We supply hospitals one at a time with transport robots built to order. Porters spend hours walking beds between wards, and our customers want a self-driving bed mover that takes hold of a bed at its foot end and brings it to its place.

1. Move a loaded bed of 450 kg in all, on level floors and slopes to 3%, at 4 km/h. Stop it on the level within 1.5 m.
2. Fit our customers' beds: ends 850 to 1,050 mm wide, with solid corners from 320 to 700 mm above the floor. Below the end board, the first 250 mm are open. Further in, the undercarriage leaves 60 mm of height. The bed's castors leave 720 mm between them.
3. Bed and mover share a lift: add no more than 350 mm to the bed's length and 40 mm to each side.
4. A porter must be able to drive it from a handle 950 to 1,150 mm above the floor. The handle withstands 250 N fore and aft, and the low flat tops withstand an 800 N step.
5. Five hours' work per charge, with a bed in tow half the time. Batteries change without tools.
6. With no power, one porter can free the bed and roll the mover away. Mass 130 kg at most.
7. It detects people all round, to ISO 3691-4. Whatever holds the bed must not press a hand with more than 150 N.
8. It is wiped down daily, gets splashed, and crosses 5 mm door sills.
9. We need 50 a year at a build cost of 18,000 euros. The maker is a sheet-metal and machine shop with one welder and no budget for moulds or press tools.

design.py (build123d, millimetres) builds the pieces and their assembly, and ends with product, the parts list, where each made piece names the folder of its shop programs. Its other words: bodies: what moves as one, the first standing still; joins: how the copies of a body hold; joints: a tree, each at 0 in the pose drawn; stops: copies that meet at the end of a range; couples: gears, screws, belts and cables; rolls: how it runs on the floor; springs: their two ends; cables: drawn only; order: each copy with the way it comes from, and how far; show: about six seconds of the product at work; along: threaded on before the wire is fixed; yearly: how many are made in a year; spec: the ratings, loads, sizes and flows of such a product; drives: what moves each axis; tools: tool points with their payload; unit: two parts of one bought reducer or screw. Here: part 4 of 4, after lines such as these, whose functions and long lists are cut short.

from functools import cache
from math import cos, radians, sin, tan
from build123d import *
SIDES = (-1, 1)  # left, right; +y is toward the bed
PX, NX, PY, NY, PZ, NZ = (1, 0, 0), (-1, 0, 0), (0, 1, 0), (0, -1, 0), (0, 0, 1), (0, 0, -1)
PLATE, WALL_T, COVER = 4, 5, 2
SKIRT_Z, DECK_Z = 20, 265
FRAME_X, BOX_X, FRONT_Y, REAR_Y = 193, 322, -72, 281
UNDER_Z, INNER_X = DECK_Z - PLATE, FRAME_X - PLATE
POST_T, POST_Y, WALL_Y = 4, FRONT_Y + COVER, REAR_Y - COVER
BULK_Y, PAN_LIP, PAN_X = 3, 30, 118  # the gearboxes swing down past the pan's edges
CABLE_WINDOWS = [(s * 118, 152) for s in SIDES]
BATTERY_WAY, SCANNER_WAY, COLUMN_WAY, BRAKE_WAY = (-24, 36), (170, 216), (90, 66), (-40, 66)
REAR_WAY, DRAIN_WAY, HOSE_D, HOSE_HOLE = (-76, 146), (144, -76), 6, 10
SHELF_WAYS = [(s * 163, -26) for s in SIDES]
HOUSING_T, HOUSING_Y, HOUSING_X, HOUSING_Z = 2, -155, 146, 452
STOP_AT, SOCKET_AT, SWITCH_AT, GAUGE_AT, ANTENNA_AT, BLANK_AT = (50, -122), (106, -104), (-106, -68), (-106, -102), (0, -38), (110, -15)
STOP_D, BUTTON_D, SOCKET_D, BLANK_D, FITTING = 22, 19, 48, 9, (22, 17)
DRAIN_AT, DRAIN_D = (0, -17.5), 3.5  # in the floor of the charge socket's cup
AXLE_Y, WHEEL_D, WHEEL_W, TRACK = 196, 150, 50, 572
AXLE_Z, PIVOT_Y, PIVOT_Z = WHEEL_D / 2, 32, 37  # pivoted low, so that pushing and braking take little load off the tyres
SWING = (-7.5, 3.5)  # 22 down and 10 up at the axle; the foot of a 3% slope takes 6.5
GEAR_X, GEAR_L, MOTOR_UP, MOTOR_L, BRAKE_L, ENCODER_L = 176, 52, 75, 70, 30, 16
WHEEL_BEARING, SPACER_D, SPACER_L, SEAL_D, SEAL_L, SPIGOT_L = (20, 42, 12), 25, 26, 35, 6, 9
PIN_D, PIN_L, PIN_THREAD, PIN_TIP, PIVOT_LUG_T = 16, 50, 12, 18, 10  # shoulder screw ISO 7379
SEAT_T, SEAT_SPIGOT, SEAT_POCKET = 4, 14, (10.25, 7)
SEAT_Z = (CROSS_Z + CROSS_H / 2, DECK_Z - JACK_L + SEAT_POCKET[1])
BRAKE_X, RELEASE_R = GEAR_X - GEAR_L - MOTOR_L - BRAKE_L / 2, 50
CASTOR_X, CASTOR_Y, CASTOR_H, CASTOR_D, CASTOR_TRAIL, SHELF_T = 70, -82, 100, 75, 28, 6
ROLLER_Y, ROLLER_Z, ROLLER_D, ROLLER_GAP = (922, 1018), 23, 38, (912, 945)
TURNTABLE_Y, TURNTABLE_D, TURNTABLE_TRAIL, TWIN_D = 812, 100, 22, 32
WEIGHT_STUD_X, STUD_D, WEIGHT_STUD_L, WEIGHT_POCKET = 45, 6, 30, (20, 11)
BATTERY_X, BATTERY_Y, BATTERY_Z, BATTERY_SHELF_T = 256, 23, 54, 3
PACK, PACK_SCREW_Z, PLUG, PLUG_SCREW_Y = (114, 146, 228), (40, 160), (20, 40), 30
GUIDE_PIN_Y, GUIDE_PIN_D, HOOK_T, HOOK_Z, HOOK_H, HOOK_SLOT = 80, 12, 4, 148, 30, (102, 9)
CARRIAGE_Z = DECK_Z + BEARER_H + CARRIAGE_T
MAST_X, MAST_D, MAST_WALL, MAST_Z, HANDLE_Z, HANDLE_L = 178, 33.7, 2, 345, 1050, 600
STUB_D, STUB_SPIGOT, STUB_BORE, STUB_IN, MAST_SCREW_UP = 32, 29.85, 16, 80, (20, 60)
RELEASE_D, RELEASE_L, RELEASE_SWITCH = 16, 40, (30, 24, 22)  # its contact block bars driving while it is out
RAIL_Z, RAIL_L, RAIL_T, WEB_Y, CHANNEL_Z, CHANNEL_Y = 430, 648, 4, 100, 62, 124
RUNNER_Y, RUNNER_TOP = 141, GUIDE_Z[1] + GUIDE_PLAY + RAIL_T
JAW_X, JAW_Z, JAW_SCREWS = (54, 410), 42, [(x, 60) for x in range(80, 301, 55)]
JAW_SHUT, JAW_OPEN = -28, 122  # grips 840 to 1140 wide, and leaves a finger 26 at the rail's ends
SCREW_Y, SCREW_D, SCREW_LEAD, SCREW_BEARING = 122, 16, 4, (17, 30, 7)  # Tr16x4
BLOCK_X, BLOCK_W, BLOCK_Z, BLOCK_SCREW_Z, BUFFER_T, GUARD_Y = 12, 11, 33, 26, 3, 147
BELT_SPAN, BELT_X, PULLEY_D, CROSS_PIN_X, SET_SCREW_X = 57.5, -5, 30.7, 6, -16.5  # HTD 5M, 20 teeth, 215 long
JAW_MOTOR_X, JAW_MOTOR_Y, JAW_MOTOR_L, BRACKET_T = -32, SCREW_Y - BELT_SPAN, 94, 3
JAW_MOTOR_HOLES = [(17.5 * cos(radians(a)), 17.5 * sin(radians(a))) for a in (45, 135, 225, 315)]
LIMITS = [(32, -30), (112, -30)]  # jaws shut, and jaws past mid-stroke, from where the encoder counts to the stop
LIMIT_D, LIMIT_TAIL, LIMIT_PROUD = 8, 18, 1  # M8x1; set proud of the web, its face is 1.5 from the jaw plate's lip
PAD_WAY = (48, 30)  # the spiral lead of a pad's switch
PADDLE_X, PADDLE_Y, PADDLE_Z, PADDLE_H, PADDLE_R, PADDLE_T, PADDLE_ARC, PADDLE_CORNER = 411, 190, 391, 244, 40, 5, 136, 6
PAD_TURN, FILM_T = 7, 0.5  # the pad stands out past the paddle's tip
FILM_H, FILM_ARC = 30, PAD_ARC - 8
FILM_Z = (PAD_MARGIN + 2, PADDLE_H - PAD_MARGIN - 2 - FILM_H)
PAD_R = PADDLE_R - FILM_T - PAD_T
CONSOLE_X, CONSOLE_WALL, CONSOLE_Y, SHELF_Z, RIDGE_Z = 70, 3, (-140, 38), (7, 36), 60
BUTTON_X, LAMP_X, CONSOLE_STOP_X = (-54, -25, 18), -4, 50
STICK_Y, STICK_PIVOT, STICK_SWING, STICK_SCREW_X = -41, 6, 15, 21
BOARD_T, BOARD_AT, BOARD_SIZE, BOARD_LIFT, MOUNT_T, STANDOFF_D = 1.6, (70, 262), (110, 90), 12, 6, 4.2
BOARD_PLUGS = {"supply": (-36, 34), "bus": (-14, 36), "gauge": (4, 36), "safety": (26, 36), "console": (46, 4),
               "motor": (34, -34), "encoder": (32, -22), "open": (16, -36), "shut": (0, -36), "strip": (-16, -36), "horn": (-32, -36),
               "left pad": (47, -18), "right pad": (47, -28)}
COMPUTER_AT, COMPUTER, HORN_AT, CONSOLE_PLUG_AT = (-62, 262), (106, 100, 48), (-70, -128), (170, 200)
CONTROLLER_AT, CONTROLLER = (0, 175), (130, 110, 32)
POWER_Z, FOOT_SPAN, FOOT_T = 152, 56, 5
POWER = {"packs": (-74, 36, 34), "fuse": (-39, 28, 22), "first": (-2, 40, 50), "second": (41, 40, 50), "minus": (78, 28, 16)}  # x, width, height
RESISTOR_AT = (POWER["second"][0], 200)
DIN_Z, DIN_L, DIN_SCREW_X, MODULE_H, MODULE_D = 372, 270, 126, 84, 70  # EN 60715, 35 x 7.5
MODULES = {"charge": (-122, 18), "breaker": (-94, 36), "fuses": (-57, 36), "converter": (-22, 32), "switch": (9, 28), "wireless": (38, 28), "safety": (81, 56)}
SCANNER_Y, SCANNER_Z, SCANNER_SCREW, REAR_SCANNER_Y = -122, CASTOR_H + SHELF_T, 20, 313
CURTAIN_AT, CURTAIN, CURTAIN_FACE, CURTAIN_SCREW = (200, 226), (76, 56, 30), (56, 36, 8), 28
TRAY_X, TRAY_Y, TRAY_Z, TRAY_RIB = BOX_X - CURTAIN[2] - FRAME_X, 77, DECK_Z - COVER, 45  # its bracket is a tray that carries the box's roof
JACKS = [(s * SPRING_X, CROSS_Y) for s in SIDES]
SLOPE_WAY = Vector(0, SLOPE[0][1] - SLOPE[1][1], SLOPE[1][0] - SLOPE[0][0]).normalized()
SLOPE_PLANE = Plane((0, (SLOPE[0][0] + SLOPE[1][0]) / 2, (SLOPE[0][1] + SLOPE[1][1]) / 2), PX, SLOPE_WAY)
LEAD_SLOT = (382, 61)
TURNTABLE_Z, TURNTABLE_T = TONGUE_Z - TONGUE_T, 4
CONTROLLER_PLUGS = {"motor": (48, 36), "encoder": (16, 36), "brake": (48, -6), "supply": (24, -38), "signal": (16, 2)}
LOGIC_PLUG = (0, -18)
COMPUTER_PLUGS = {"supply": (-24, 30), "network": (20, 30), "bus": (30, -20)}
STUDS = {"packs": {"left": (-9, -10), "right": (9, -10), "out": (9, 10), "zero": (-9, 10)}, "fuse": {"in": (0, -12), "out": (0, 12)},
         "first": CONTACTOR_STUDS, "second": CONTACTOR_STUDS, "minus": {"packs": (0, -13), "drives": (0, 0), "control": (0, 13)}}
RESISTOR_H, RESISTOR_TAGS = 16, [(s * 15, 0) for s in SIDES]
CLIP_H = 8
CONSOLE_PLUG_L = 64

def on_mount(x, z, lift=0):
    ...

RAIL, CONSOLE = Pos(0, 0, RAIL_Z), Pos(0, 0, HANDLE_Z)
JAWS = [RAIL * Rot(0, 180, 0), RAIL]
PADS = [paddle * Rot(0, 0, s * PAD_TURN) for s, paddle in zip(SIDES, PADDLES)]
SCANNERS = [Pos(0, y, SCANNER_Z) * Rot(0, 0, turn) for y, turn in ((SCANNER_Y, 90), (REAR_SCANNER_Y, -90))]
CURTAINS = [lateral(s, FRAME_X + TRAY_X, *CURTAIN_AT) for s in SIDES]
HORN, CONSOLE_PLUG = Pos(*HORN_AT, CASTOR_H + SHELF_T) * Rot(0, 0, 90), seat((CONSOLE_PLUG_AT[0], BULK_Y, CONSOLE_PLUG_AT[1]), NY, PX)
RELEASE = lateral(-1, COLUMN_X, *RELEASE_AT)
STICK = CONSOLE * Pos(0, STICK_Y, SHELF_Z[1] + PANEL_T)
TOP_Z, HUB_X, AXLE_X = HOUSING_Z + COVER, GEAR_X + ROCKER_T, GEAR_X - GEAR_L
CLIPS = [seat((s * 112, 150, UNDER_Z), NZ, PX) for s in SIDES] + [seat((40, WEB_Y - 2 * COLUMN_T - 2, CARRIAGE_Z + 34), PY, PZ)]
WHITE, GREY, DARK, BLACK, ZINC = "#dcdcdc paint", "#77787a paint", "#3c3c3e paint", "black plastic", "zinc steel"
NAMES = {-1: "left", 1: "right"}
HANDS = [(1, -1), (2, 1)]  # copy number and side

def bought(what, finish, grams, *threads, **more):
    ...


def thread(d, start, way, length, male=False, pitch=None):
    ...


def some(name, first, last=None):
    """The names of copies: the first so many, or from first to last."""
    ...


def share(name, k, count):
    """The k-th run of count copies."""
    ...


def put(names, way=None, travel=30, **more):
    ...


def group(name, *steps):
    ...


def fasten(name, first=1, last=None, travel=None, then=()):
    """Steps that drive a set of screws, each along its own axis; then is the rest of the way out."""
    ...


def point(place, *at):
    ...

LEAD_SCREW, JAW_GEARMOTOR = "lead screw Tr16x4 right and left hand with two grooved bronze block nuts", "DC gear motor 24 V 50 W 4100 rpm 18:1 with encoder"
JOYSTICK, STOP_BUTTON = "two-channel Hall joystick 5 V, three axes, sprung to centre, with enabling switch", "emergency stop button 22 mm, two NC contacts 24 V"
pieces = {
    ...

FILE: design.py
    "Motor pulley": bought("timing pulley HTD 5M, 20 teeth, bore 8", "steel", 80, thread(4, (SET_SCREW_X, 0, 10), NZ, 6), material="steel"),
    "Belt": bought("timing belt HTD 215-5M-9", "black rubber", 8, material="rubber CR"),
    "Jaw motor": bought(JAW_GEARMOTOR, "steel", 560, *[thread(4, (0, *p), NX, 8) for p in JAW_MOTOR_HOLES]),
    "Jaw motor shaft": bought(JAW_GEARMOTOR, "steel", 15),
    "Shaft coupling": bought("flexible clamp coupling 19 x 25, bores 8, 4 Nm", "aluminium", 15, material="aluminium"),
    "Hand knob": bought("round knurled knob 40, bore 8, with cross hole", BLACK, 35),
    "Pad switch": bought("self-adhesive film pressure switch 5 V, with lead", BLACK, 8),
    "Pad tape": bought("double-sided acrylic foam tape 0.5", BLACK, 5),
    "Limit switch": bought("inductive sensor M8x1 24 V PNP, flush, range 3 mm, with lock nut", "steel", 15, thread(8, (0, 0, 0), NZ, RAIL_T, True, 1)),
    "Contact strip": bought("self-adhesive contact strip sensor 24 V, 360 long", "black rubber", 80),
    "Joystick base": bought(JOYSTICK, "#262626 plastic", 70),
    "Joystick stem": bought(JOYSTICK, "#262626 plastic", 20),
    "Joystick grip": bought(JOYSTICK, "#e04a08 plastic", 30),
    "Push button": bought("push button 19 mm 24 V", BLACK, 15, thread(BUTTON_D, (0, 0, 0), NZ, 12, True, 1)),
    "Button nut": bought("ring nut M19x1", BLACK, 2, thread(BUTTON_D, (0, 0, 0), PZ, 3, pitch=1)),
    "Stop button": bought(STOP_BUTTON, "#c9c41e plastic", 30, thread(STOP_D, (0, 0, 0), NZ, 12, True, 1)),
    "Stop head": bought(STOP_BUTTON, "#e0261c plastic", 10),
    "Stop nut": bought("ring nut M22x1", BLACK, 3, thread(STOP_D, (0, 0, 0), PZ, 4, pitch=1)),
    "Status lamp": bought("snap-in LED indicator 24 V 0.3 W", "#c8c8c8 plastic", 3),
    "Console terminal": bought("potted CAN input and output terminal 24 V 0.5 W, self-adhesive", "#2f7a45 plastic", 20),
    "Console plug": bought("M8 plug and socket, 12 poles, in a self-adhesive holder", BLACK, 20),
    "Charge socket": bought("recessed charge socket 29 V 16 A, with sealed plug switch (one NO, one NC contact) and drain", "#8e8e90 plastic", 60, thread(SOCKET_D, (0, 0, 0), NZ, 22, True, 1.5)),
    "Socket nut": bought("ring nut M48x1.5", BLACK, 6, thread(SOCKET_D, (0, 0, 0), PZ, 5, pitch=1.5)),
    "Main switch": bought("snap-in rocker switch 24 V 10 A", "#303030 plastic", 10),
    "Battery gauge": bought("snap-in battery gauge 24 V 0.2 W", "#303030 plastic", 10),
    "Antenna": bought("self-adhesive WLAN bar antenna", "#303030 plastic", 12),
    "Scanner": bought("all-round safety laser scanner 24 V 4 W", "#303030 plastic", 350, *[thread(5, (s * SCANNER_SCREW, 0, 0), PZ, 10) for s in SIDES]),
    "Curtain sensor": bought("3D ultrasonic safety sensor 24 V 5 W, flush face, 180 x 180 degrees, 4 m", "#dcdcdc plastic", 180,
                             *[thread(4, (0, s * CURTAIN_SCREW, 0), PZ, 10) for s in SIDES]),
    "Drive controller": bought("two-channel brushless controller 24 V, 2 x 30 A peak, separate logic supply, safe torque off, brake outputs", "black paint", 650),
    "Contactor": bought("sealed DC contactor 24 V 100 A with mirror contact and terminal boots", BLACK, 190),
    "Precharge resistor": bought("wirewound resistor 22 ohm 50 W in an aluminium case", "#c8a030 paint", 35),
    "Charge relay": bought("DC relay 30 V 25 A, coil 24 V, plug-in terminals, clip-on", "#d8d8d0 plastic", 80),
    "Pack switch": bought("electronic switch for two batteries 24 V 60 A, with soft start, covered", "#50555c plastic", 150),
    "Main fuse": bought("MIDI fuse 40 A in covered holder", "#b02018 plastic", 50),
    "Minus busbar": bought("covered busbar 100 A", BLACK, 50),
    "Computer": bought("fanless navigation computer 12 V 15 W with inertial sensor", "#50555c paint", 800),
    "Horn": bought("signal horn 24 V 1 W", BLACK, 40),
    "DIN rail": bought(f"DIN rail 35 x 7.5, {DIN_L} long", ZINC, 90, material="steel"),
    "Breaker": bought("DC circuit breaker, 10 A control and 20 A charge, plug-in terminals, clip-on", "#d8d8d0 plastic", 220),
    "Fuse block": bought("distribution block 24 V with six blade fuses and a 30 A minus bar, plug-in terminals, clip-on", "#77787a plastic", 120),
    "Converter": bought("DC/DC converter 24 V to 12 V 30 W, clip-on", "#3a5fa0 plastic", 180),
    "Ethernet switch": bought("Ethernet switch 24 V 3 W, five ports, clip-on", "#50555c plastic", 160),
    "Wireless unit": bought("WLAN client 24 V 3 W, clip-on", "#50555c plastic", 150),
    "Safety controller": bought("safety controller 24 V 4 W, two channels, clip-on", "#e8c814 plastic", 300),
}

bodies = {"frame": []}
joints, stops, springs, drives, joins = [], [], [], [], []


def hinge(name, on, members, at, axis, **more):
    bodies[name] = members
    joints.append({"name": name, "type": "hinge", "on": on, "moves": name, "at": list(at), "axis": list(axis), **more})


def join(how, first, *others):
    joins.extend([first, other, how] for other in others)


hinge("rocker", "frame", ["Cross member-1", "Spring seat-1", "Spring seat-3", *some("Pivot bush", 4), *some("Wheel bearing outer ring", 4), *some("Hub screw", 8)]
      + [c for n in ("Rocker", "Rocker boss", "Seat screw", "Bump stop", "Bump screw", "Drive gearbox", "Drive motor", "Drive brake", "Drive encoder", "Hub", "Shaft seal") for c in some(n, 2)],
      (0, PIVOT_Y, PIVOT_Z), PX, range=list(SWING))

for k, s in HANDS:
    hand = NAMES[s]
    hinge(f"{hand} wheel", "rocker", [f"{n}-{k}" for n in ("Drive output", "Axle", "Bearing spacer", "Wheel centre", "Tyre")]
          + [c for n in ("Key", "Wheel bearing inner ring", "Axle washer", "Axle screw") for c in share(n, k, 2)], (s * TRACK / 2, AXLE_Y, AXLE_Z), PX)
    hinge(f"{hand} castor", "frame", [f"Castor fork-{k}"], (s * CASTOR_X, CASTOR_Y, CASTOR_H), PZ)
    hinge(f"{hand} castor wheel", f"{hand} castor", [f"Castor wheel-{k}"], (s * CASTOR_X, CASTOR_Y + CASTOR_TRAIL, CASTOR_D / 2), PX)
    hinge(f"sill roller {k}", "frame", [f"Roller-{k}"], (0, ROLLER_Y[k - 1], ROLLER_Z), PX)
    bodies[f"{hand} jaw"] = [f"{n}-{k}" for n in ("Runner", "Slide key", "Jaw plate", "End block", "Paddle ear", "Paddle", "Pad tape", "Paddle pad", "Lead nut", "Screw tube", "Tube plug")] \
        + [c for n, count in (("Pad switch", 2), ("Key screw", 4), ("Runner screw", 5), ("Drive pin", 2), ("Nut screw", 2), ("End block screw", 2), ("Paddle screw", 2)) for c in share(n, k, count)]
    joints.append({"name": f"{hand} jaw", "type": "slide", "on": "frame", "moves": f"{hand} jaw", "at": [s * JAW_X[0], SCREW_Y, RAIL_Z], "axis": [s, 0, 0], "range": [JAW_SHUT, JAW_OPEN]})
    stops += [{"joint": "rocker", "at": at, "between": [f"Bump stop-{k}", f"Side plate-{k}"]} for at in SWING]
    stops += [{"joint": f"{hand} jaw", "at": at, "between": [f"Lead nut-{k}", f"{stop}-{k}"]} for at, stop in ((JAW_SHUT, "Jaw buffer"), (JAW_OPEN, "Stop washer"))]
    springs.append({"copy": f"Spring-{k}", "from": ["frame", [*JACKS[k - 1], SEAT_Z[1] - SEAT_T]], "to": ["rocker", [*JACKS[k - 1], SEAT_Z[0] + SEAT_T]]})
    # 0.8 Nm x 18.75 x 0.85 = 12.7 Nm; 160 rpm on a 150 wheel is 4.5 km/h
    drives.append({"joint": f"{hand} wheel", "by": [f"Drive gearbox-{k}", f"Drive output-{k}"], "rated": 12, "peak": 30, "speed": 960, "brake": True})

    # MIG fillets on plate, TIG on covers and tubes
    join("weld", f"Side plate-{k}", "Deck-1", "Bulkhead-1", "Rear wall-1", "Castor shelf-1", f"{hand.title()} post-1", *share("Battery hook", k, 2))
    join("weld", "Bulkhead-1", f"Pivot lug-{k}")
    join("weld", "Nose flange-1", f"Nose arm-{k}")
    join("weld", f"Bearer-{k}", *share("Bearer sleeve", k, 4))
    join("press", f"Bearer-{k}", *share("Bearer plug", k, 2))
    join("weld", f"Rocker-{k}", f"Rocker boss-{k}", "Cross member-1")
    join("weld", "Carriage plate-1", f"Mast stub-{k}", f"Mast lug-{k}")
    join("weld", f"{hand.title()} mast tube-1", "Handle-1", "Cross rod-1")
    join("weld", f"Paddle ear-{k}", f"Paddle-{k}")
    join("weld", f"Case wall-{k}", f"Case back-{k}")
    join("glue", f"Nose arm-{k}", f"Arm cap-{k}")
    join("press", f"Rocker boss-{k}", *share("Pivot bush", k, 2))
    join("press", f"Hub-{k}", f"Shaft seal-{k}")
    join("press", f"Axle-{k}", *share("Wheel bearing inner ring", k, 2))
    join("press", f"Bearing block-{k}", f"Screw bearing outer ring-{k}")
    join("press", "Lead screw-1", f"Screw bearing inner ring-{k}")
    join("press", f"Screw tube-{k}", f"Tube plug-{k}")
    join("press", "Handle-1", f"Handle plug-{k}")
    join("press", f"Side plate-{k}", f"Grommet-{k}", f"Grommet-{k + 2}")
    join("press", "Castor shelf-1", f"Long grommet-{k}")
    join("press", "Rail channel-1", f"Grommet-{k + 6}")
    join("press", "Bulkhead-1", f"Harness grommet-{k}")
    join("press", f"Lid plate-{k}", f"Sight glass-{k}")
    for film in (*share("Pad switch", k, 2), f"Pad tape-{k}"):
        join("glue", film, f"Paddle-{k}", f"Paddle pad-{k}")
    join("glue", f"Lead nut-{k}", f"Screw tube-{k}")
    join("glue", f"Bearing block-{k}", f"Jaw buffer-{k}")
    join("glue", "Deck-1", f"Cable clip-{k}")
    join("rests", f"Case back-{k}", f"Battery shelf-{k}")

hinge("nose castor", "frame", ["Turntable fork-1"], (0, TURNTABLE_Y, TURNTABLE_Z), PZ)
hinge("nose wheel", "nose castor", ["Twin wheel-1"], (0, TURNTABLE_Y + TURNTABLE_TRAIL, TWIN_D / 2), PX)
hinge("jaw screw", "frame", ["Lead screw-1", "Screw pulley-1", "Cross pin-1", *some("Screw bearing inner ring", 2), *some("Stop washer", 2), *some("Stop screw", 2)], (0, SCREW_Y, RAIL_Z), PX)
hinge("jaw motor", "frame", ["Jaw motor shaft-1", "Motor pulley-1", "Pulley set screw-1", "Shaft coupling-1", "Hand shaft-1", "Hand knob-1", "Knob pin-1"], (0, JAW_MOTOR_Y, RAIL_Z), PX)
bodies["joystick"] = ["Joystick stem-1", "Joystick grip-1"]
joints.append({"name": "joystick", "type": "ball", "on": "frame", "moves": "joystick", "at": point(STICK, 0, 0, STICK_PIVOT), "axis": list(PZ),
               "range": {way: [-STICK_SWING, STICK_SWING] for way in ("tilt", "lean", "turn")}, "holds_by": ["Joystick base-1", "Joystick stem-1"]})
# The board gives 0.52 A, 130 N on a jaw that meets something alone, and the controller backs off from such a stall. Only when all four pad switches
# are pressed, so that the bed lies along both pads with nothing between, does it give 2.3 A: 520 to 590 N on each jaw.
drives.append({"joint": "right jaw", "by": ["Jaw motor-1", "Jaw motor shaft-1"], "rated": 490, "peak": 590, "speed": 15})

join("weld", "Deck-1", "Bulkhead-1", "Rear wall-1", *some("Deck nut", 8), *some("Jack nut", 2))
join("weld", "Rear wall-1", *some("Nose nut", 4))
join("weld", "Bulkhead-1", "Castor shelf-1")
join("weld", "Carriage plate-1", "Column-1", "Carriage rib-1")
join("weld", "Column-1", "Column back-1")
join("weld", "Housing-1", "Housing top-1", *some("Slot liner", 2))  # the liners by TIG stitches from inside; the slot's edges are dressed, and its coat is matt
join("weld", "Tongue-1", "Nose bridge-1")
# Studs and standoffs are clinched, and the inserts melted in
join("press", "Housing top-1", *some("Panel stud", 6))
join("press", "Rail channel-1", *some("Rail stud", 4))
join("press", "Tongue-1", *some("Weight stud", 4))
join("press", "Nose bridge-1", *some("Weight stud", 5, 6))
join("press", "Electronics plate-1", *some("Standoff", 4))
join("press", "Console shell-1", *some("Panel insert", 4))

join("snap", "Console shell-1", "Status lamp-1")
join("press", "Bearer-2", "Cable bush-1")
join("press", "Cross pin-1", "Lead screw-1", "Screw pulley-1")
join("press", "Knob pin-1", "Hand shaft-1", "Hand knob-1")
join("press", "Column-1", "Shaft bush-1")
join("press", "Deck-1", "Grommet-5", "Grommet-6")
join("press", "Carriage plate-1", "Long grommet-3")
join("press", "Rear wall-1", "Long grommet-4")
join("press", "Castor shelf-1", "Hose grommet-1")
join("press", "Housing top-1", "Blanking plug-1")
join("clamp", "Shaft coupling-1", "Jaw motor shaft-1", "Hand shaft-1")
join("clamp", "Release switch-1", "Release knob-1")  # by its own spring clip
join("snap", "Housing top-1", "Main switch-1", "Battery gauge-1")
join("glue", "Bulkhead-1", "Console plug-1")
join("glue", "Service panel-1", "Antenna-1")
join("glue", "Column back-1", "Cable clip-3")
join("glue", "Rail guard-1", "Contact strip-1")
join("glue", "Console shell-1", "Console terminal-1")
DIN_UNITS = ["Charge relay-1", "Breaker-1", "Fuse block-1", "Converter-1", "Ethernet switch-1", "Wireless unit-1", "Safety controller-1"]
join("clamp", "DIN rail-1", *DIN_UNITS)

def drive_module(k, s):
    out, back = (s, 0, 0), (-s, 0, 0)
    a, b = 2 * k - 1, 2 * k  # inner and outer copy
    return [put(f"Pivot bush-{a}", back, 20), put(f"Pivot bush-{b}", out, 20),
            put([f"Drive {n}-{k}" for n in ("gearbox", "output", "motor", "brake", "encoder")], path=[[-s * (SPIGOT_L + 2), 0, 0], [0, 0, 200]]),
            group(f"axle {k}", put(f"Axle-{k}"), put([f"Wheel bearing {r} ring-{a}" for r in ("inner", "outer")], back, 80),
                  put([f"Wheel bearing {r} ring-{b}" for r in ("inner", "outer")], out, 95), put(f"Key-{a}", PZ, 10)),
            group(f"hub {k}", put(f"Hub-{k}"), put(f"Shaft seal-{k}", out, 10), put(f"@axle {k}", back, 135)),
            put(f"@hub {k}", out, 70), *fasten("Hub screw", 4 * k - 3, 4 * k), put(f"Bearing spacer-{k}", out, 80), put(f"Key-{b}", PZ, 10),
            put([f"Wheel centre-{k}", f"Tyre-{k}"], out, 60), put(f"Axle washer-{a}", back, 10), put(f"Axle washer-{b}", out, 10), *fasten("Axle screw", a, b)]


def curtain(k, s):
    out = (s, 0, 0)
    return [group(f"curtain {k}", put(f"Scanner bracket-{k}"), put(f"Curtain sensor-{k}", out), *fasten("Side scanner screw", 2 * k - 1, 2 * k)),
            put(f"@curtain {k}", out), *fasten("Bracket screw", 4 * k - 3, 4 * k)]


def bearer(k, s):
    bush = [put("Cable bush-1", NZ)] if s > 0 else []
    return [group(f"bearer {k}", put(f"Bearer-{k}"), put(share("Bearer sleeve", k, 4), PZ), put(f"Bearer plug-{2 * k - 1}", NY, 10), put(f"Bearer plug-{2 * k}", PY, 10), *bush),
            put(f"@bearer {k}", PZ)]


def battery(k, s):
    return [group(f"lid {k}", put(f"Case lid-{k}"), put(f"Lid plate-{k}", PZ, 10), put([f"Sight glass-{k}", *share("Battery grip", k, 2)], PZ, 10), *fasten("Grip screw", 4 * k - 3, 4 * k)),
            group(f"battery {k}", put(f"Case back-{k}"), put(f"Case wall-{k}", (s, 0, 0), 130), put(f"Battery pack-{k}", PZ, 256), *fasten("Pack screw", 2 * k - 1, 2 * k),
                  put(f"@lid {k}", PZ), *fasten("Lid screw", 4 * k - 3, 4 * k)),
            put(f"@battery {k}", path=[[0, 0, HOOK_H + 5], [s * 140, 0, 0]])]


def jaw(k, s):
    out, back = (s, 0, 0), (-s, 0, 0)
    return [group(f"runner {k}", put(f"Runner-{k}"), put(f"Slide key-{k}", NY, 20), *fasten("Key screw", 4 * k - 3, 4 * k)), put(f"@runner {k}", out, 660),
            group(f"paddle {k}", put(f"Paddle ear-{k}"), put(f"Paddle-{k}", out), put([*share("Pad switch", k, 2), f"Pad tape-{k}"], back), put(f"Paddle pad-{k}", back)),
            group(f"jaw plate {k}", put(f"Jaw plate-{k}"), put(f"End block-{k}", out, 40), *fasten("End block screw", 2 * k - 1, 2 * k),
                  put(share("Drive pin", k, 2), NY), *fasten("Nut screw", 2 * k - 1, 2 * k)),
            put(f"@jaw plate {k}", PY, 60), put(f"Lip guide-{k}", path=[[s * 90, 0, 0], [0, 0, s * 12], [0, -40, 0]]), *fasten("Lip screw", 3 * k - 2, 3 * k),
            *fasten("Runner screw", 5 * k - 4, 5 * k), put(f"@paddle {k}", out), *fasten("Paddle screw", 2 * k - 1, 2 * k)]


def screw_half(k, s):
    out = (s, 0, 0)
    return [group(f"block {k}", put(f"Bearing block-{k}"), put([f"Screw bearing {r} ring-{k}" for r in ("inner", "outer")], (-s, 0, 0), 10), put(f"Jaw buffer-{k}", out, 10)),
            put(f"@block {k}", out, 220), put(f"Lead nut-{k}", out, 170), put(f"Stop washer-{k}", out, 10), *fasten("Stop screw", k, k),
            put(f"Screw tube-{k}", out, 140), put(f"Tube plug-{k}", out, 12)]


def each(steps):
    return [step for k, s in HANDS for step in steps(k, s)]


INSIDE_SLOPE = [-v for v in SLOPE_WAY]
order = [
    group("deck", put("Deck-1"), put(some("Deck nut", 8) + some("Jack nut", 2), NZ, 10)),
    group("rear wall", put("Rear wall-1"), put(some("Nose nut", 4), NY, 10)),
    group("chassis", put("@deck"), put("Bulkhead-1", NZ), put("@rear wall", NZ), put(some("Pivot lug", 2), PY), put("Castor shelf-1", NY),
          *each(lambda k, s: [put(f"Side plate-{k}", (s, 0, 0)), put(f"{NAMES[s].title()} post-1", NY), put(share("Battery hook", k, 2), (s, 0, 0))])),
    put("@chassis"),
    *each(lambda k, s: [put([f"Grommet-{k}", f"Grommet-{k + 2}"], (s, 0, 0), 10)]), put(some("Grommet", 5, 6) + some("Long grommet", 2) + ["Hose grommet-1"], PZ, 10), put("Long grommet-4", PY, 10),
    put(some("Harness grommet", 2), NY, 170), put("Console plug-1", path=[[0, -30, 0], [-60, 0, 0], [0, -140, 0]]), put(some("Cable clip", 2), NZ),
    group("arms", put("Nose flange-1"), put(some("Nose arm", 2), PY), put(some("Arm cap", 2), PY, 20)),
    group("tongue", put("Tongue-1"), put("Nose bridge-1", PZ), put(some("Weight stud", 6), PZ, WEIGHT_STUD_L + 2),
          put(["Turntable plate-1", "Turntable fork-1", "Twin wheel-1"], NZ, 50), *fasten("Turntable screw"),
          *[put([f"Roller axle-{k}", f"Roller-{k}"], NZ, 50) for k in (1, 2)], *fasten("Roller screw")),
    group("nose", put("@arms"), put("@tongue", PZ, 60), *fasten("Tongue bolt"), put(some("Tongue shim", 4), PZ, 40), put(some("Tongue nut", 2), PX, 20), put(some("Tongue nut", 3, 4), NX, 20),
          put(["Weight packer-1", "Tip weight-1"], NZ), put("Nose weight-1", NZ, 40), put(some("Weight nut", 6), NZ, 14)),
    put("@nose", PY), *fasten("Nose bolt"),
    *[put([f"Castor {n}-{k}" for n in ("plate", "fork", "wheel")], NZ) for k in (1, 2)], *fasten("Castor screw"),
    group("swing frame", put("Cross member-1"), *each(lambda k, s: [put(f"Rocker-{k}", (s, 0, 0)), put(f"Rocker boss-{k}", (-s, 0, 0))])),
    group("suspension", put("@swing frame"), *each(drive_module),
          *fasten("Seat screw"), put(["Spring seat-1", "Spring seat-3"], PZ), put(some("Spring", 2), PZ), put(["Spring seat-2", "Spring seat-4"], PZ)),
    put("@suspension", NZ, 280), *each(lambda k, s: [put(f"Pivot pin-{k}", (s, 0, 0), PIN_L + PIN_TIP + 2), put(f"Bump stop-{k}", (s, 0, 0), 20)]),
    *fasten("Bump screw"), *fasten("Jack screw"),
    *each(lambda k, s: [put(f"Battery shelf-{k}", (s, 0, 0))]), *fasten("Shelf screw"),
    put(some("Guide pin", 4), PZ), *fasten("Guide pin screw"), put(some("Battery plug", 2), NZ), *fasten("Plug screw"), *each(curtain),
    group("rear scanner", put("Scanner foot-1"), put("Scanner-2", PZ), *fasten("Rear scanner screw")), put("@rear scanner", PY), *fasten("Foot screw"),
    group("carriage", put("Carriage plate-1"), put("Column-1", PZ), put("Column back-1", PY), put("Carriage rib-1", PZ), put(some("Mast stub", 2), PZ), put(some("Mast lug", 2), PZ),
          put("Long grommet-3", PZ, 10), put("Cable clip-3", PY, 10), put("Shaft bush-1", PX, 10)),
    *each(bearer), put("@carriage", PZ), *fasten("Carriage bolt"), *fasten("Bearer bolt"), put("Release knob-1", NX, 45), put("Button nut-4", PX, 40),
    put("Release switch-1", PX),
    group("mast", put("Cross rod-1"), put("Left mast tube-1", NX), put("Right mast tube-1", PX), put("Handle-1", PZ)),
    put("@mast", PZ, 90), *fasten("Mast screw"),
    group("screw", put("Lead screw-1"), put("Screw pulley-1", PX, 240), put("Cross pin-1", PZ), *each(screw_half)),
    group("jaw drive", put("Motor plate-1"), put(["Jaw motor-1", "Jaw motor shaft-1"], NX, 50), *fasten("Jaw motor screw"), put("Motor pulley-1", PX, 40), *fasten("Pulley set screw"),
          put("Shaft coupling-1", PX, 15)),
    group("hand knob", put("Hand shaft-1"), put("Hand knob-1", PX), put("Knob pin-1", PZ, 20)),
    group("rail", put("Rail channel-1"), put(some("Rail stud", 4), PY, 22), *each(lambda k, s: [put(f"Keeper-{k}", PY), put(f"Guide-{k}", (0, 0, s))]), *fasten("Guide screw"), put(some("Limit switch", 2) + some("Grommet", 7, 8), NY, 10),
          put("@screw", PY, 50), put("Motor bracket-1", NY), *fasten("Block screw"), put("@jaw drive", NY, 60),
          put("Belt-1", in_place="wound"),  # the endless belt goes over the screw before its blocks, and onto the motor's pulley here
          *fasten("Tension screw"), *each(jaw),
          put("Rail guard-1", PY), *fasten("Guard screw"), put("Contact strip-1", PY)),
    put("@rail", PY, 80), put(some("Rail washer", 4), NY, 10), put(some("Rail nut", 4), NY, 14), put("@hand knob", PX, 130), put("Column cap-1", PZ), *fasten("Cap screw"),
    group("panel", put("Console panel-1"), put(["Joystick base-1", "Joystick stem-1", "Joystick grip-1"], PZ), *fasten("Stick screw"), put(some("Stick nut", 2), NZ, 25)),
    group("console", put("Console shell-1"), put(some("Panel insert", 4), PZ, 10), put("Hoop-1", PZ), *fasten("Hoop screw"),
          put([*some("Push button", 3), "Status lamp-1"], SLOPE_WAY, 25), put("Console terminal-1", PZ), put("@panel", PZ), *fasten("Panel screw"),
          put(["Stop button-2", "Stop head-2"], SLOPE_WAY, 28), put([*some("Button nut", 3), "Stop nut-2"], INSIDE_SLOPE, 24)),
    put("@console", PZ, 120), put("Console back-1", PY, 60), *fasten("Console screw"), *fasten("Back screw"),
    put("Handle plug-1", NX), put("Handle plug-2", PX),  # the console's lead is led round its corner through the open end
    group("electrics", put("Electronics plate-1"), put(some("Standoff", 4), PY, 12), put("Drive controller-1", PY),
          put(["Pack switch-1", "Main fuse-1", *some("Contactor", 2), "Precharge resistor-1", "Minus busbar-1", "Control board-1", "Computer-1", "DIN rail-1"], NY),
          *fasten("Power screw"), *fasten("Board screw"), *fasten("Unit screw", 1, 4), *fasten("DIN rail screw"), *[put(unit, PX, DIN_L) for unit in DIN_UNITS]),
    put("@electrics", NY, 200), *fasten("Mount screw"),
    put(["Scanner-1", "Horn-1"], PZ), *fasten("Front scanner screw"), *fasten("Unit screw", 5),
    put("Floor pan-1", NZ), *fasten("Pan screw"),
    put("Left side box-1", NX, 170), put("Right side box-1", PX, 170), *fasten("Box front screw"), *fasten("Box rear screw"),
    group("housing", put("Housing-1"), *[put(liner, NY, 60) for liner in some("Slot liner", 2)], put("Housing top-1", PZ), put(some("Panel stud", 6), PZ, 12), put("Service panel-1", NZ, 12), put(some("Panel nut", 6), NZ, 10),
          put(["Blanking plug-1", "Charge socket-1", "Main switch-1", "Battery gauge-1", "Antenna-1"], PZ, 40), put(["Stop button-1", "Stop head-1"], PZ),
          put(["Socket nut-1", "Stop nut-1"], NZ, 35)),
    put("@housing", NY, 170), *fasten("Housing screw"),
    *each(battery),
]

# Supply rails
#   25.6 V power, 40 A: each pack > pack switch > main fuse > two contactors in series > drive controller; back by the minus busbar.
#     The pack switch joins two packs only within 0.3 V of each other, and leaves an empty bay dead. The precharge resistor lies across the second contactor:
#     the first closes on 1.2 A, and the second 0.6 s later, when the controller's 4.7 mF are full
#   25.6 V control, 10 A: main fuse > breaker > main switch > fuse block; back by the block's minus bar and the minus busbar.
#     Its ways: control board 7.5 A, converter and safety controller 3 A, Ethernet switch, wireless unit and the drive controller's logic and encoders 2 A each
#   12 V, 2.5 A: converter > computer.  5 V, 0.5 A: control board > its logic, jaw encoder, pad switches
#   29 V charge, 16 A: socket > charge relay > the breaker's second pole > main fuse > pack switch; back by the minus bar.
#     The socket is dead until the plug presses its switch, whose NO contact pulls the relay in from that pole; its cup drains through a hose to the floor
# Loads and inputs
#   drive motors (30 A peak), their brakes and encoders: drive controller, three cables a side; the release knob frees both brakes by its Bowden cables
#   jaw motor (2.3 A peak) and encoder, limit switches, pad switches, contact strip, horn, gauge, console: control board
#   scanners, curtain sensors, both stop buttons, the joystick's enabling switch, the release switch and the socket's NC contact: safety controller;
#     the console's stop and enabling loops pass through the control board
# What the safety controller does
#   a field is entered, or the enabling switch let go: the drives ramp down at no more than 0.7 m/s2, then their torque is cut and the brakes close; the contactors stay in
#   a stop button is pressed: it also drops both contactors
#   the release knob is out, or the charger plugged in: no torque and no contactors, until that is undone and the robot reset
#   the jaw bridge has its supply only while both curtains are clear or the enabling switch is held, and never after a stop button
# The computer's inertial sensor stops the robot at the start of any slope over 3% while the pads hold a bed
# The curtains reach from the floor to above the handle wherever the robot leads; beside a docked bed, its frame shades them above 500
# Single cores are 6 mm2 (6 across) for power, and 2.5 mm2 (4 across) through breaker, main switch and charge socket. The rest carry their own return:
# 2 x 1 mm2 to the board, 2 x 0.5 mm2 on the other fused ways. The plugs and lugs at their ends are not drawn
RED, BLUE, ORANGE, SIGNAL, NETWORK, FEED = "#c02018 plastic", "black rubber", "#e07818 plastic", "#808084 plastic", "#2f9a55 plastic", "#6a4a30 plastic"


def lead(d, finish, start, *way, moving=None):
    """A cable from one terminal (place, way out) over points to another; its far end may ride on a moving body."""
    *points, (end, out) = way
    return {"d": d, "finish": finish, "through": [["frame", list(start[0]), list(start[1])], *[["frame", *map(list, p)] if len(p) == 2 else ["frame", list(p)] for p in points],
                                                  [moving or "frame", list(end), [-v for v in out]]]}


def loop(d, finish, start, end, reach):
    """A cable between two terminals that face the same way."""
    y = (max if start[1][1] > 0 else min)(start[0][1], end[0][1]) + start[1][1] * reach
    return lead(d, finish, start, ((start[0][0] + end[0][0]) / 2, y, (start[0][2] + end[0][2]) / 2), end)


def slack(d, finish, fitting, terminal, x):
    """From the housing's top to a plug-in terminal, with a hanging loop that lets the housing stand 300 aside."""
    (fx, fy, fz), (tx, _, tz) = fitting, terminal[0]
    return lead(d, finish, (fitting, NZ), (fx, min(fy - 16, -56), min(fz - 13, 426)), (x, -136, 396), ((x, -143, 260), NZ), (x, -128, 236), ((x, -113, 260), PZ),
                ((x + tx) / 2, -104, tz - 30), terminal)


def controller(name, side=1):
    u, v = {**CONTROLLER_PLUGS, "logic": LOGIC_PLUG}[name]
    return (side * u, BULK_Y + CONTROLLER[2] + 8, CONTROLLER_AT[1] + v), PY


def stud(unit, name):
    x, _, height = POWER[unit]
    return point(on_mount(x, POWER_Z), *STUDS[unit][name], height + 8), NY


def module(name, x, row):
    return (MODULES[name][0] + x, BULK_Y - MOUNT_T + 14 - MODULE_D, DIN_Z + row * (MODULE_H / 2 - 8)), NY


def computer(name):
    return point(on_mount(*COMPUTER_AT), *COMPUTER_PLUGS[name], COMPUTER[2] + 8), NY


def board(name):
    return point(on_mount(*BOARD_AT), *BOARD_PLUGS[name], BOARD_LIFT - MOUNT_T + BOARD_T), NY


def window(side, x, z, way=NY):
    """A place in one of the two grommets between motor bay and housing."""
    return (side * CABLE_WINDOWS[1][0] + x, BULK_Y, CABLE_WINDOWS[1][1] + z), way


def pack_lead(side, pole, *way):
    """From a battery's plug, through the side plate and up through the castor shelf; pole is 1 for plus."""
    (y, z), (x, up), aside = BATTERY_WAY, SHELF_WAYS[side > 0], 3.5 * pole
    return lead(6, RED if pole > 0 else BLUE, ((side * (BATTERY_X - aside), BATTERY_Y - PLUG[1] / 2, z), NY), (side * 234, y + 6 + aside, z), ((side * FRAME_X, y + aside, z), (-side, 0, 0)),
                (side * 170, y + aside, z + 18), ((x, up + aside, CASTOR_H + SHELF_T / 2), PZ), *way)


def down_column(k, plug):
    """The k-th place of the bundle that runs from the column, through the deck and the right window, to the board."""
    u, v = (5.2 * cos(radians(60 * k)), 5.2 * sin(radians(60 * k))) if k else (0, 0)
    (x, y), (px, _, pz) = COLUMN_WAY, board(plug)[0]
    return [*[((x + u, y + v, z), NZ) for z in (CARRIAGE_Z, UNDER_Z)], (x + 8 + u, y - 4 + v, 200), (116 + u, 36, 162 + v), window(1, 6 + u, 3 + v),
            (120 + u, -38, 168 + v), ((px + 120) / 2, -48, pz - 30), (px, -34, pz - 5), board(plug)]


def film_edge(k, s, z, beyond=0):
    """At the edge of the film switches that lies toward the rail, or so many degrees beyond it on the paddle's bare face."""
    return point(PADS[k - 1] * Rot(0, 0, -s * (FILM_ARC / 2 + beyond)), PADDLE_R - (1 if beyond else FILM_T / 2), 0, z)


def pad_link(k, s):
    """Puts a pad's two switches in series."""
    low, high = FILM_Z[0] + FILM_H - 4, FILM_Z[1] + 4
    points = [film_edge(k, s, low), *[film_edge(k, s, z, 6) for z in (low + 8, low + 24, high - 24, high - 8)], film_edge(k, s, high)]
    return {"d": 1.5, "finish": WHITE, "through": [[f"{NAMES[s]} jaw", p] for p in points]}


def pad_lead(k, s, *way):
    jaw, body, (x, z), (u, v) = JAWS[k - 1], f"{NAMES[s]} jaw", LEAD_SLOT, PAD_WAY
    tail = film_edge(k, s, FILM_Z[0] + FILM_H / 2)
    cable = lead(3, SIGNAL, (point(jaw, u + 40, 116, v + 2), (-s, 0, 0)), (point(jaw, u, WEB_Y, v), NY), *way)
    cable["through"][:0] = [[body, tail, [-s, 0, 0]], [body, [s * (JAW_X[1] - 4), RUNNER_Y + 14, tail[2]]], [body, point(jaw, x + 8, RUNNER_Y + 12, z - 4)], [body, point(jaw, x, RUNNER_Y + 2, z), list(NY)],
                            [body, point(jaw, x - 12, 126, z - 14)], [body, point(jaw, x - 44, 118, v + 2), [-s, 0, 0]]]
    return cable


def behind_slope(x, depth, up=0):
    return point(CONSOLE * SLOPE_PLANE.location, x, up, -depth), INSIDE_SLOPE


MOTOR_Z, JAW_PLUG = AXLE_Z + MOTOR_UP, (JAW_MOTOR_X - JAW_MOTOR_L + 12, JAW_MOTOR_Y, RAIL_Z - 28)
cables = [
    pack_lead(-1, 1, (-152, -34, 134), (-118, -66, 140), (-92, -66, 142), stud("packs", "left")),
    pack_lead(1, 1, (154, -38, 130), (112, -80, 122), (40, -82, 120), (-36, -82, 122), (-60, -68, 138), stud("packs", "right")),
    pack_lead(-1, -1, (-154, -48, 124), (-110, -72, 116), (-40, -72, 114), (36, -72, 114), (70, -56, 128), stud("minus", "packs")),
    pack_lead(1, -1, (152, -42, 126), (112, -56, 132), (86, -48, 138), stud("minus", "packs")),
    loop(6, RED, stud("packs", "out"), stud("fuse", "in"), 20),
    lead(6, RED, stud("fuse", "out"), (-38, -64, 162), (-25, -82, 156), stud("first", "in")),
    loop(6, RED, stud("first", "out"), stud("second", "in"), 18),
    *[lead(3, RED, (point(on_mount(*RESISTOR_AT), x, 0, RESISTOR_H + 6), NY), (RESISTOR_AT[0] + 1.2 * x, -48, 196), (RESISTOR_AT[0] + 1.2 * x, -72, 172), stud("second", end))
      for (x, _), end in zip(RESISTOR_TAGS, ("in", "out"))],
    lead(6, RED, stud("second", "out"), (74, -84, 150), (104, -54, 146), window(1, -6, -9, PY), (98, 50, 138), (60, 78, 136), (28, 64, 137), controller("supply", 1)),
    lead(6, BLUE, stud("minus", "drives"), (93, -44, 152), window(1, -11, -3, PY), (92, 52, 148), (30, 90, 128), (-18, 68, 135), controller("supply", -1)),
    lead(3, BLUE, stud("packs", "zero"), (-74, -64, 178), (-10, -70, 192), (56, -58, 188), (76, -42, 170), stud("minus", "control")),
    *[cable for s in SIDES for cable in (  # the drives' cables hang in loops, so that the swing frame moves and the electronics plate comes out plugged in
        lead(7, ORANGE, controller("motor", s), (s * 54, 68, 196), (s * 60, 76, 120), (s * 64, 102, 92), (s * 70, 128, 122), (s * 76, 136, 208), (s * 84, 166, 238),
             ((s * (AXLE_X - MOTOR_L / 2), AXLE_Y, MOTOR_Z + 54), PZ), moving="rocker"),
        lead(4, NETWORK, controller("encoder", s), (s * 14, 66, 198), (s * 10, 76, 120), (s * 10, 102, 94), (s * 12, 128, 122), (s * 14, 140, 200), (s * 16, 172, 220),
             ((s * (BRAKE_X - (BRAKE_L + ENCODER_L) / 2), AXLE_Y, MOTOR_Z + 40), PZ), moving="rocker"),
        lead(4, SIGNAL, controller("brake", s), (s * 46, 62, 186), (s * 44, 86, 226), (s * 46, 112, 190), (s * 42, 140, 104), (s * 39, 172, 78), ((s * BRAKE_X, AXLE_Y, MOTOR_Z - 46), NZ), moving="rocker"),
        lead(5, BLUE, (point(RELEASE, 0, s * 3, -RELEASE_L), PX), (-52, BRAKE_WAY[1] + s * 3, 328), ((BRAKE_WAY[0] + s * 3, BRAKE_WAY[1], DECK_Z), NZ), (-32 + s * 8, 86, 222), (s * 30, 132, 202),
             ((s * BRAKE_X, AXLE_Y - 20, MOTOR_Z + RELEASE_R), NY), moving="rocker"),
        lead(5, NETWORK, (point(CURTAINS[s > 0], 0, 0, -12), (-s, 0, 0)), (s * 236, 184, 220), ((s * FRAME_X, *SCANNER_WAY), (-s, 0, 0)), (s * 136, 176, 240), (point(CLIPS[s > 0], 0, 0, CLIP_H), NY),
             (s * 110, 92, 228), (s * 114, 44, 176), window(s, -s * 3, 12), (s * 108, -66, 196), (78 + s * 14, -98, 300), module("safety", s * 4 - 4, -1)))],
    *[lead(4, RED, stud("fuse", "out"), (-48 + x / 2, -60, 184), (-86 + x, -92, 290), module("breaker", x, -1)) for x in (-9, 9)],
    lead(4, BLUE, stud("minus", "control"), (68, -56, 190), (10, -78, 230), (-56, -96, 300), module("fuses", -10, -1)),
    lead(3, SIGNAL, stud("first", "coil"), (8, -80, 186), (84, -88, 300), module("safety", 8, -1)),
    lead(3, SIGNAL, stud("second", "coil"), (48, -80, 186), (94, -86, 304), module("safety", 16, -1)),
    lead(4, SIGNAL, controller("signal", 1), (50, 74, 182), (96, 44, 164), window(1, -9, 6), (104, -58, 200), (104, -84, 308), module("safety", 23, -1)),
    lead(4, SIGNAL, controller("signal", -1), (-50, 74, 182), (-100, 44, 160), window(-1, 6, 0), (-100, -62, 186), (-46, -84, 222), computer("bus")),
    lead(5, ORANGE, (JAW_PLUG, NZ), (-80, 60, 372), (50, 60, 346), *down_column(0, "motor")),
    lead(3, NETWORK, ((JAW_PLUG[0], JAW_PLUG[1] + 4, JAW_PLUG[2]), NZ), (-80, 70, 376), (50, 68, 350), *down_column(3, "encoder")),
    lead(3, SIGNAL, ((LIMITS[0][0], WEB_Y - LIMIT_TAIL, RAIL_Z + LIMITS[0][1]), NY), (56, 62, 380), (84, 62, 330), *down_column(4, "shut")),
    lead(3, SIGNAL, ((LIMITS[1][0], WEB_Y - LIMIT_TAIL, RAIL_Z + LIMITS[1][1]), NY), (110, 64, 384), (98, 66, 330), *down_column(6, "open")),
    lead(3, SIGNAL, ((0, GUARD_Y + BRACKET_T + 4, RAIL_Z - 12), NZ), (4, 156, 368), (10, 132, 338), (24, 104, 326), (point(CLIPS[2], 0, 0, CLIP_H), PX), (62, 98, 334), (78, 86, 343), (92, 72, 326),
         *down_column(1, "strip")),
    pad_lead(1, -1, (-40, 82, 388), (10, 74, 368), (72, 72, 340), *down_column(2, "left pad")),
    pad_lead(2, 1, (58, 84, 450), (76, 82, 410), (90, 64, 340), *down_column(5, "right pad")),
    *[pad_link(k, s) for k, s in HANDS],
    lead(5, NETWORK, (point(SCANNERS[0], 0, -40, 16), PX), (72, -112, 132), (82, -94, 166), (64, -100, 300), module("safety", -24, -1)),
    lead(5, NETWORK, (point(SCANNERS[1], 0, -40, 16), NX), (-68, 304, 134), ((REAR_WAY[0], WALL_Y - WALL_T / 2, REAR_WAY[1]), NY), (-72, 254, 176), (-72, 240, 232), (-92, 196, 250), (-98, 146, 244),
         (-100, 92, 230), (-104, 44, 186), window(-1, 10, 7), (-102, -68, 204), (30, -104, 300), module("safety", -20, -1)),
    lead(4, SIGNAL, (point(RELEASE, -RELEASE_SWITCH[0], 0, -26), NZ), (-92, 68, 292), (-58, 72, 280), ((BRAKE_WAY[0], BRAKE_WAY[1] + 5.5, DECK_Z - 2), NZ), (-62, 70, 240), (-112, 60, 206),
         (-124, 36, 168), window(-1, -6, 9), (-120, -70, 200), (20, -110, 300), module("safety", -12, -1)),
    lead(4, FEED, module("fuses", -5, -1), (-74, -100, 296), (-122, -64, 180), window(-1, -4, -4, PY), (-112, 52, 150), (-50, 84, 160), (-8, 66, 157), controller("logic")),
    slack(4, RED, (SWITCH_AT[0] - 4, SWITCH_AT[1], TOP_Z - 20), module("breaker", -9, 1), -112),
    slack(4, RED, (SWITCH_AT[0] + 4, SWITCH_AT[1], TOP_Z - 20), module("fuses", -14, 1), -84),
    slack(4, RED, (SOCKET_AT[0] - 5, SOCKET_AT[1], TOP_Z - 34), module("charge", -4, 1), -20),
    loop(4, RED, module("charge", 4, 1), module("breaker", 9, 1), 22),
    slack(3, SIGNAL, (SOCKET_AT[0] - 4, SOCKET_AT[1] + 8, TOP_Z - 34), module("charge", 0, -1), -66),
    slack(3, SIGNAL, (SOCKET_AT[0] + 4, SOCKET_AT[1] + 8, TOP_Z - 34), module("safety", 8, 1), 54),
    loop(3, BLUE, module("charge", 5, -1), module("fuses", -15, -1), 26),
    lead(HOSE_D, "clear", ((SOCKET_AT[0] + DRAIN_AT[0], SOCKET_AT[1] + DRAIN_AT[1], TOP_Z - 34), NZ), (124, -112, 330), (136, -92, 240), ((*DRAIN_WAY, 140), NZ), ((*DRAIN_WAY, CASTOR_H - 20), PZ)),
    slack(4, BLUE, (SOCKET_AT[0] + 5, SOCKET_AT[1], TOP_Z - 34), module("fuses", -7, 1), 4),
    slack(3, SIGNAL, (*GAUGE_AT, TOP_Z - 20), board("gauge"), -50),
    slack(4, SIGNAL, (*STOP_AT, HOUSING_Z - 24), module("safety", 18, 1), 76),
    slack(3, BLUE, (*ANTENNA_AT, HOUSING_Z), module("wireless", 6, 1), 30),
    loop(4, FEED, module("fuses", 14, 1), module("converter", 0, 1), 14),
    loop(4, FEED, module("fuses", 7, 1), module("switch", -6, 1), 24),
    loop(4, FEED, module("fuses", 0, 1), module("wireless", -6, 1), 34),
    loop(4, FEED, module("fuses", 0, -1), module("safety", -16, -1), 44),
    loop(5.5, FEED, module("fuses", 10, -1), board("supply"), 34),
    loop(4, FEED, module("converter", -6, -1), computer("supply"), 24),
    loop(4, NETWORK, module("switch", -8, -1), computer("network"), 20),
    loop(4, NETWORK, module("switch", 0, -1), module("wireless", 0, -1), 18),
    loop(4, NETWORK, module("switch", 6, 1), module("safety", -6, 1), 26),
    loop(3, SIGNAL, board("bus"), computer("bus"), 30),
    loop(6, SIGNAL, board("safety"), module("safety", 4, -1), 26),
    lead(3, SIGNAL, board("horn"), (28, -44, 222), (-36, -86, 196), (-60, -89, 162), (-69, -104, 150), (-70, -118, 150), (-70, -125, 147), (point(HORN, 0, 0, 34), PZ)),
    lead(5, SIGNAL, (point(CONSOLE_PLUG, 0, -CONSOLE_PLUG_L / 2, CLIP_H), NZ), (170, -16, 148), (162, -38, 166), (140, -46, 236), (120, -34, 264), board("console")),
]

TERMINAL = [((x, -106, HANDLE_Z + SHELF_Z[0] + 12), PY) for x in (-27, -23, -19, 0, 20, 24, 27, 4)]
LANE_Z = HANDLE_Z + 27  # between the saddle and the top of the shell
cables += [
    lead(5, SIGNAL, TERMINAL[4], (24, -60, HANDLE_Z + 22), (16, -18, LANE_Z), ((-2, 0, HANDLE_Z + 19), (0.2, 0.2, -1)), (24, -4, HANDLE_Z - 4), (140, 0, HANDLE_Z + 6), ((MAST_X, 0, HANDLE_Z - 22), NZ),
         ((MAST_X, -1, 700), NZ), ((MAST_X, -3, MAST_Z + STUB_IN), NZ), ((MAST_X, -3, UNDER_Z), NZ), (point(CONSOLE_PLUG, 0, CONSOLE_PLUG_L / 2, CLIP_H), PZ)),
    lead(2, SIGNAL, TERMINAL[3], ((0, STICK_Y - 16, HANDLE_Z + 22), NY)),
    lead(2, SIGNAL, TERMINAL[7], ((4, STICK_Y - 15.5, HANDLE_Z + 22), NY)),  # enabling switch
    lead(2, SIGNAL, TERMINAL[0], (-40, -50, HANDLE_Z + 22), (-39, -6, LANE_Z), (-42, 24, HANDLE_Z + 18), (-52, 26, HANDLE_Z + 25), behind_slope(BUTTON_X[0], 20)),
    lead(2, SIGNAL, TERMINAL[1], (-36, -50, HANDLE_Z + 22), (-36, -6, LANE_Z - 2), (-36, 24, HANDLE_Z + 18), (-27, 26, HANDLE_Z + 25), behind_slope(BUTTON_X[1], 20)),
    lead(3, SIGNAL, TERMINAL[2], (-24, -50, HANDLE_Z + 22), (-11, -4, LANE_Z), (-12, 22, HANDLE_Z + 32), (-6, 16, HANDLE_Z + 38), behind_slope(LAMP_X, 12, 7)),
    lead(2, SIGNAL, TERMINAL[5], (32, -50, HANDLE_Z + 22), (32, -6, LANE_Z - 2), (30, 24, HANDLE_Z + 18), (20, 26, HANDLE_Z + 25), behind_slope(BUTTON_X[2], 20)),
    lead(2, SIGNAL, TERMINAL[6], (36, -50, HANDLE_Z + 22), (35, -6, LANE_Z - 2), (37, 26, HANDLE_Z + 14), (48, 29, HANDLE_Z + 22), behind_slope(CONSOLE_STOP_X, 24)),
]

product = {
    "name": "Hospital bed mover robot",
    "yearly": 50,
    "pieces": pieces,
    "bodies": bodies,
    "joins": joins,
    "joints": joints,
    "stops": stops,
    "springs": springs,
    "couples": [
        {"follows": "jaw screw", "drive": "right jaw", "ratio": -360 / SCREW_LEAD, "between": ["Lead screw-1", "Lead nut-2"], "unit": True},
        {"follows": "left jaw", "drive": "jaw screw", "ratio": -SCREW_LEAD / 360, "between": ["Lead nut-1", "Lead screw-1"], "unit": True},
        {"follows": "jaw motor", "drive": "jaw screw", "between": ["Motor pulley-1", "Screw pulley-1"], "belt": "Belt-1"},
    ],
    "drives": drives,
    "rolls": {"along": list(PY), "wheels": [[f"{NAMES[s]} {joint}", f"{piece}-{k}"] for k, s in HANDS for joint, piece in (("wheel", "Tyre"), ("castor wheel", "Castor wheel"))]
              + [["nose wheel", "Twin wheel-1"]]},
    # The payload is a 450 kg bed, towed on its own castors with up to 273 N, on level floors and slopes to 3%; the 10 kg is an estimate of what it leans on a paddle
    "tools": [{"on": f"Paddle pad-{k}", "at": [s * (PADDLE_X + PAD_R), PADDLE_Y, PADDLE_Z + PADDLE_H / 2], "payload_kg": 10} for k, s in HANDS],
    "cables": cables,
    "order": order,
    "show": [
        {"move": {"right jaw": JAW_OPEN}, "seconds": 1.3},  # open
        {"move": {"joystick.tilt": 12, "left castor": 180, "right castor": -180, "nose castor": 180, "roll": 100}, "seconds": 0.6},
        {"move": {"roll": 400}, "seconds": 1},  # creep under the bed
        {"move": {"joystick.tilt": 0, "right jaw": -20}, "seconds": 1.3},  # grip
        {"move": {"joystick.tilt": -12, "left castor": 0, "right castor": 0, "nose castor": 0, "roll": 300}, "seconds": 0.6},
        {"move": {"roll": -300}, "seconds": 1.4},  # tow
    ],
    "spec": {
        "grams": 122000,
        "size": [912, 1197, 1178],
        "volts": 25.6, "watts": 600,
        "loads": [*[{"on": f"Paddle-{k}", "newtons": 600, "way": [s, 0, 0], "at": [s * (PADDLE_X + PADDLE_R), PADDLE_Y, RAIL_Z + 50]} for k, s in HANDS],
                  *[{"on": f"Paddle-{k}", "newtons": 137, "way": list(PY), "at": [s * (PADDLE_X + PADDLE_R), PADDLE_Y, RAIL_Z + 50]} for k, s in HANDS],
                  *[{"on": "Handle-1", "newtons": 250, "way": list(way), "at": [0, 0, HANDLE_Z]} for way in (PY, NY)],
                  {"on": "Scanner bracket-2", "newtons": 800, "way": list(NZ), "at": [(FRAME_X + BOX_X) / 2, CURTAIN_AT[0], TRAY_Z]}],  # a step on the roof
    },
}
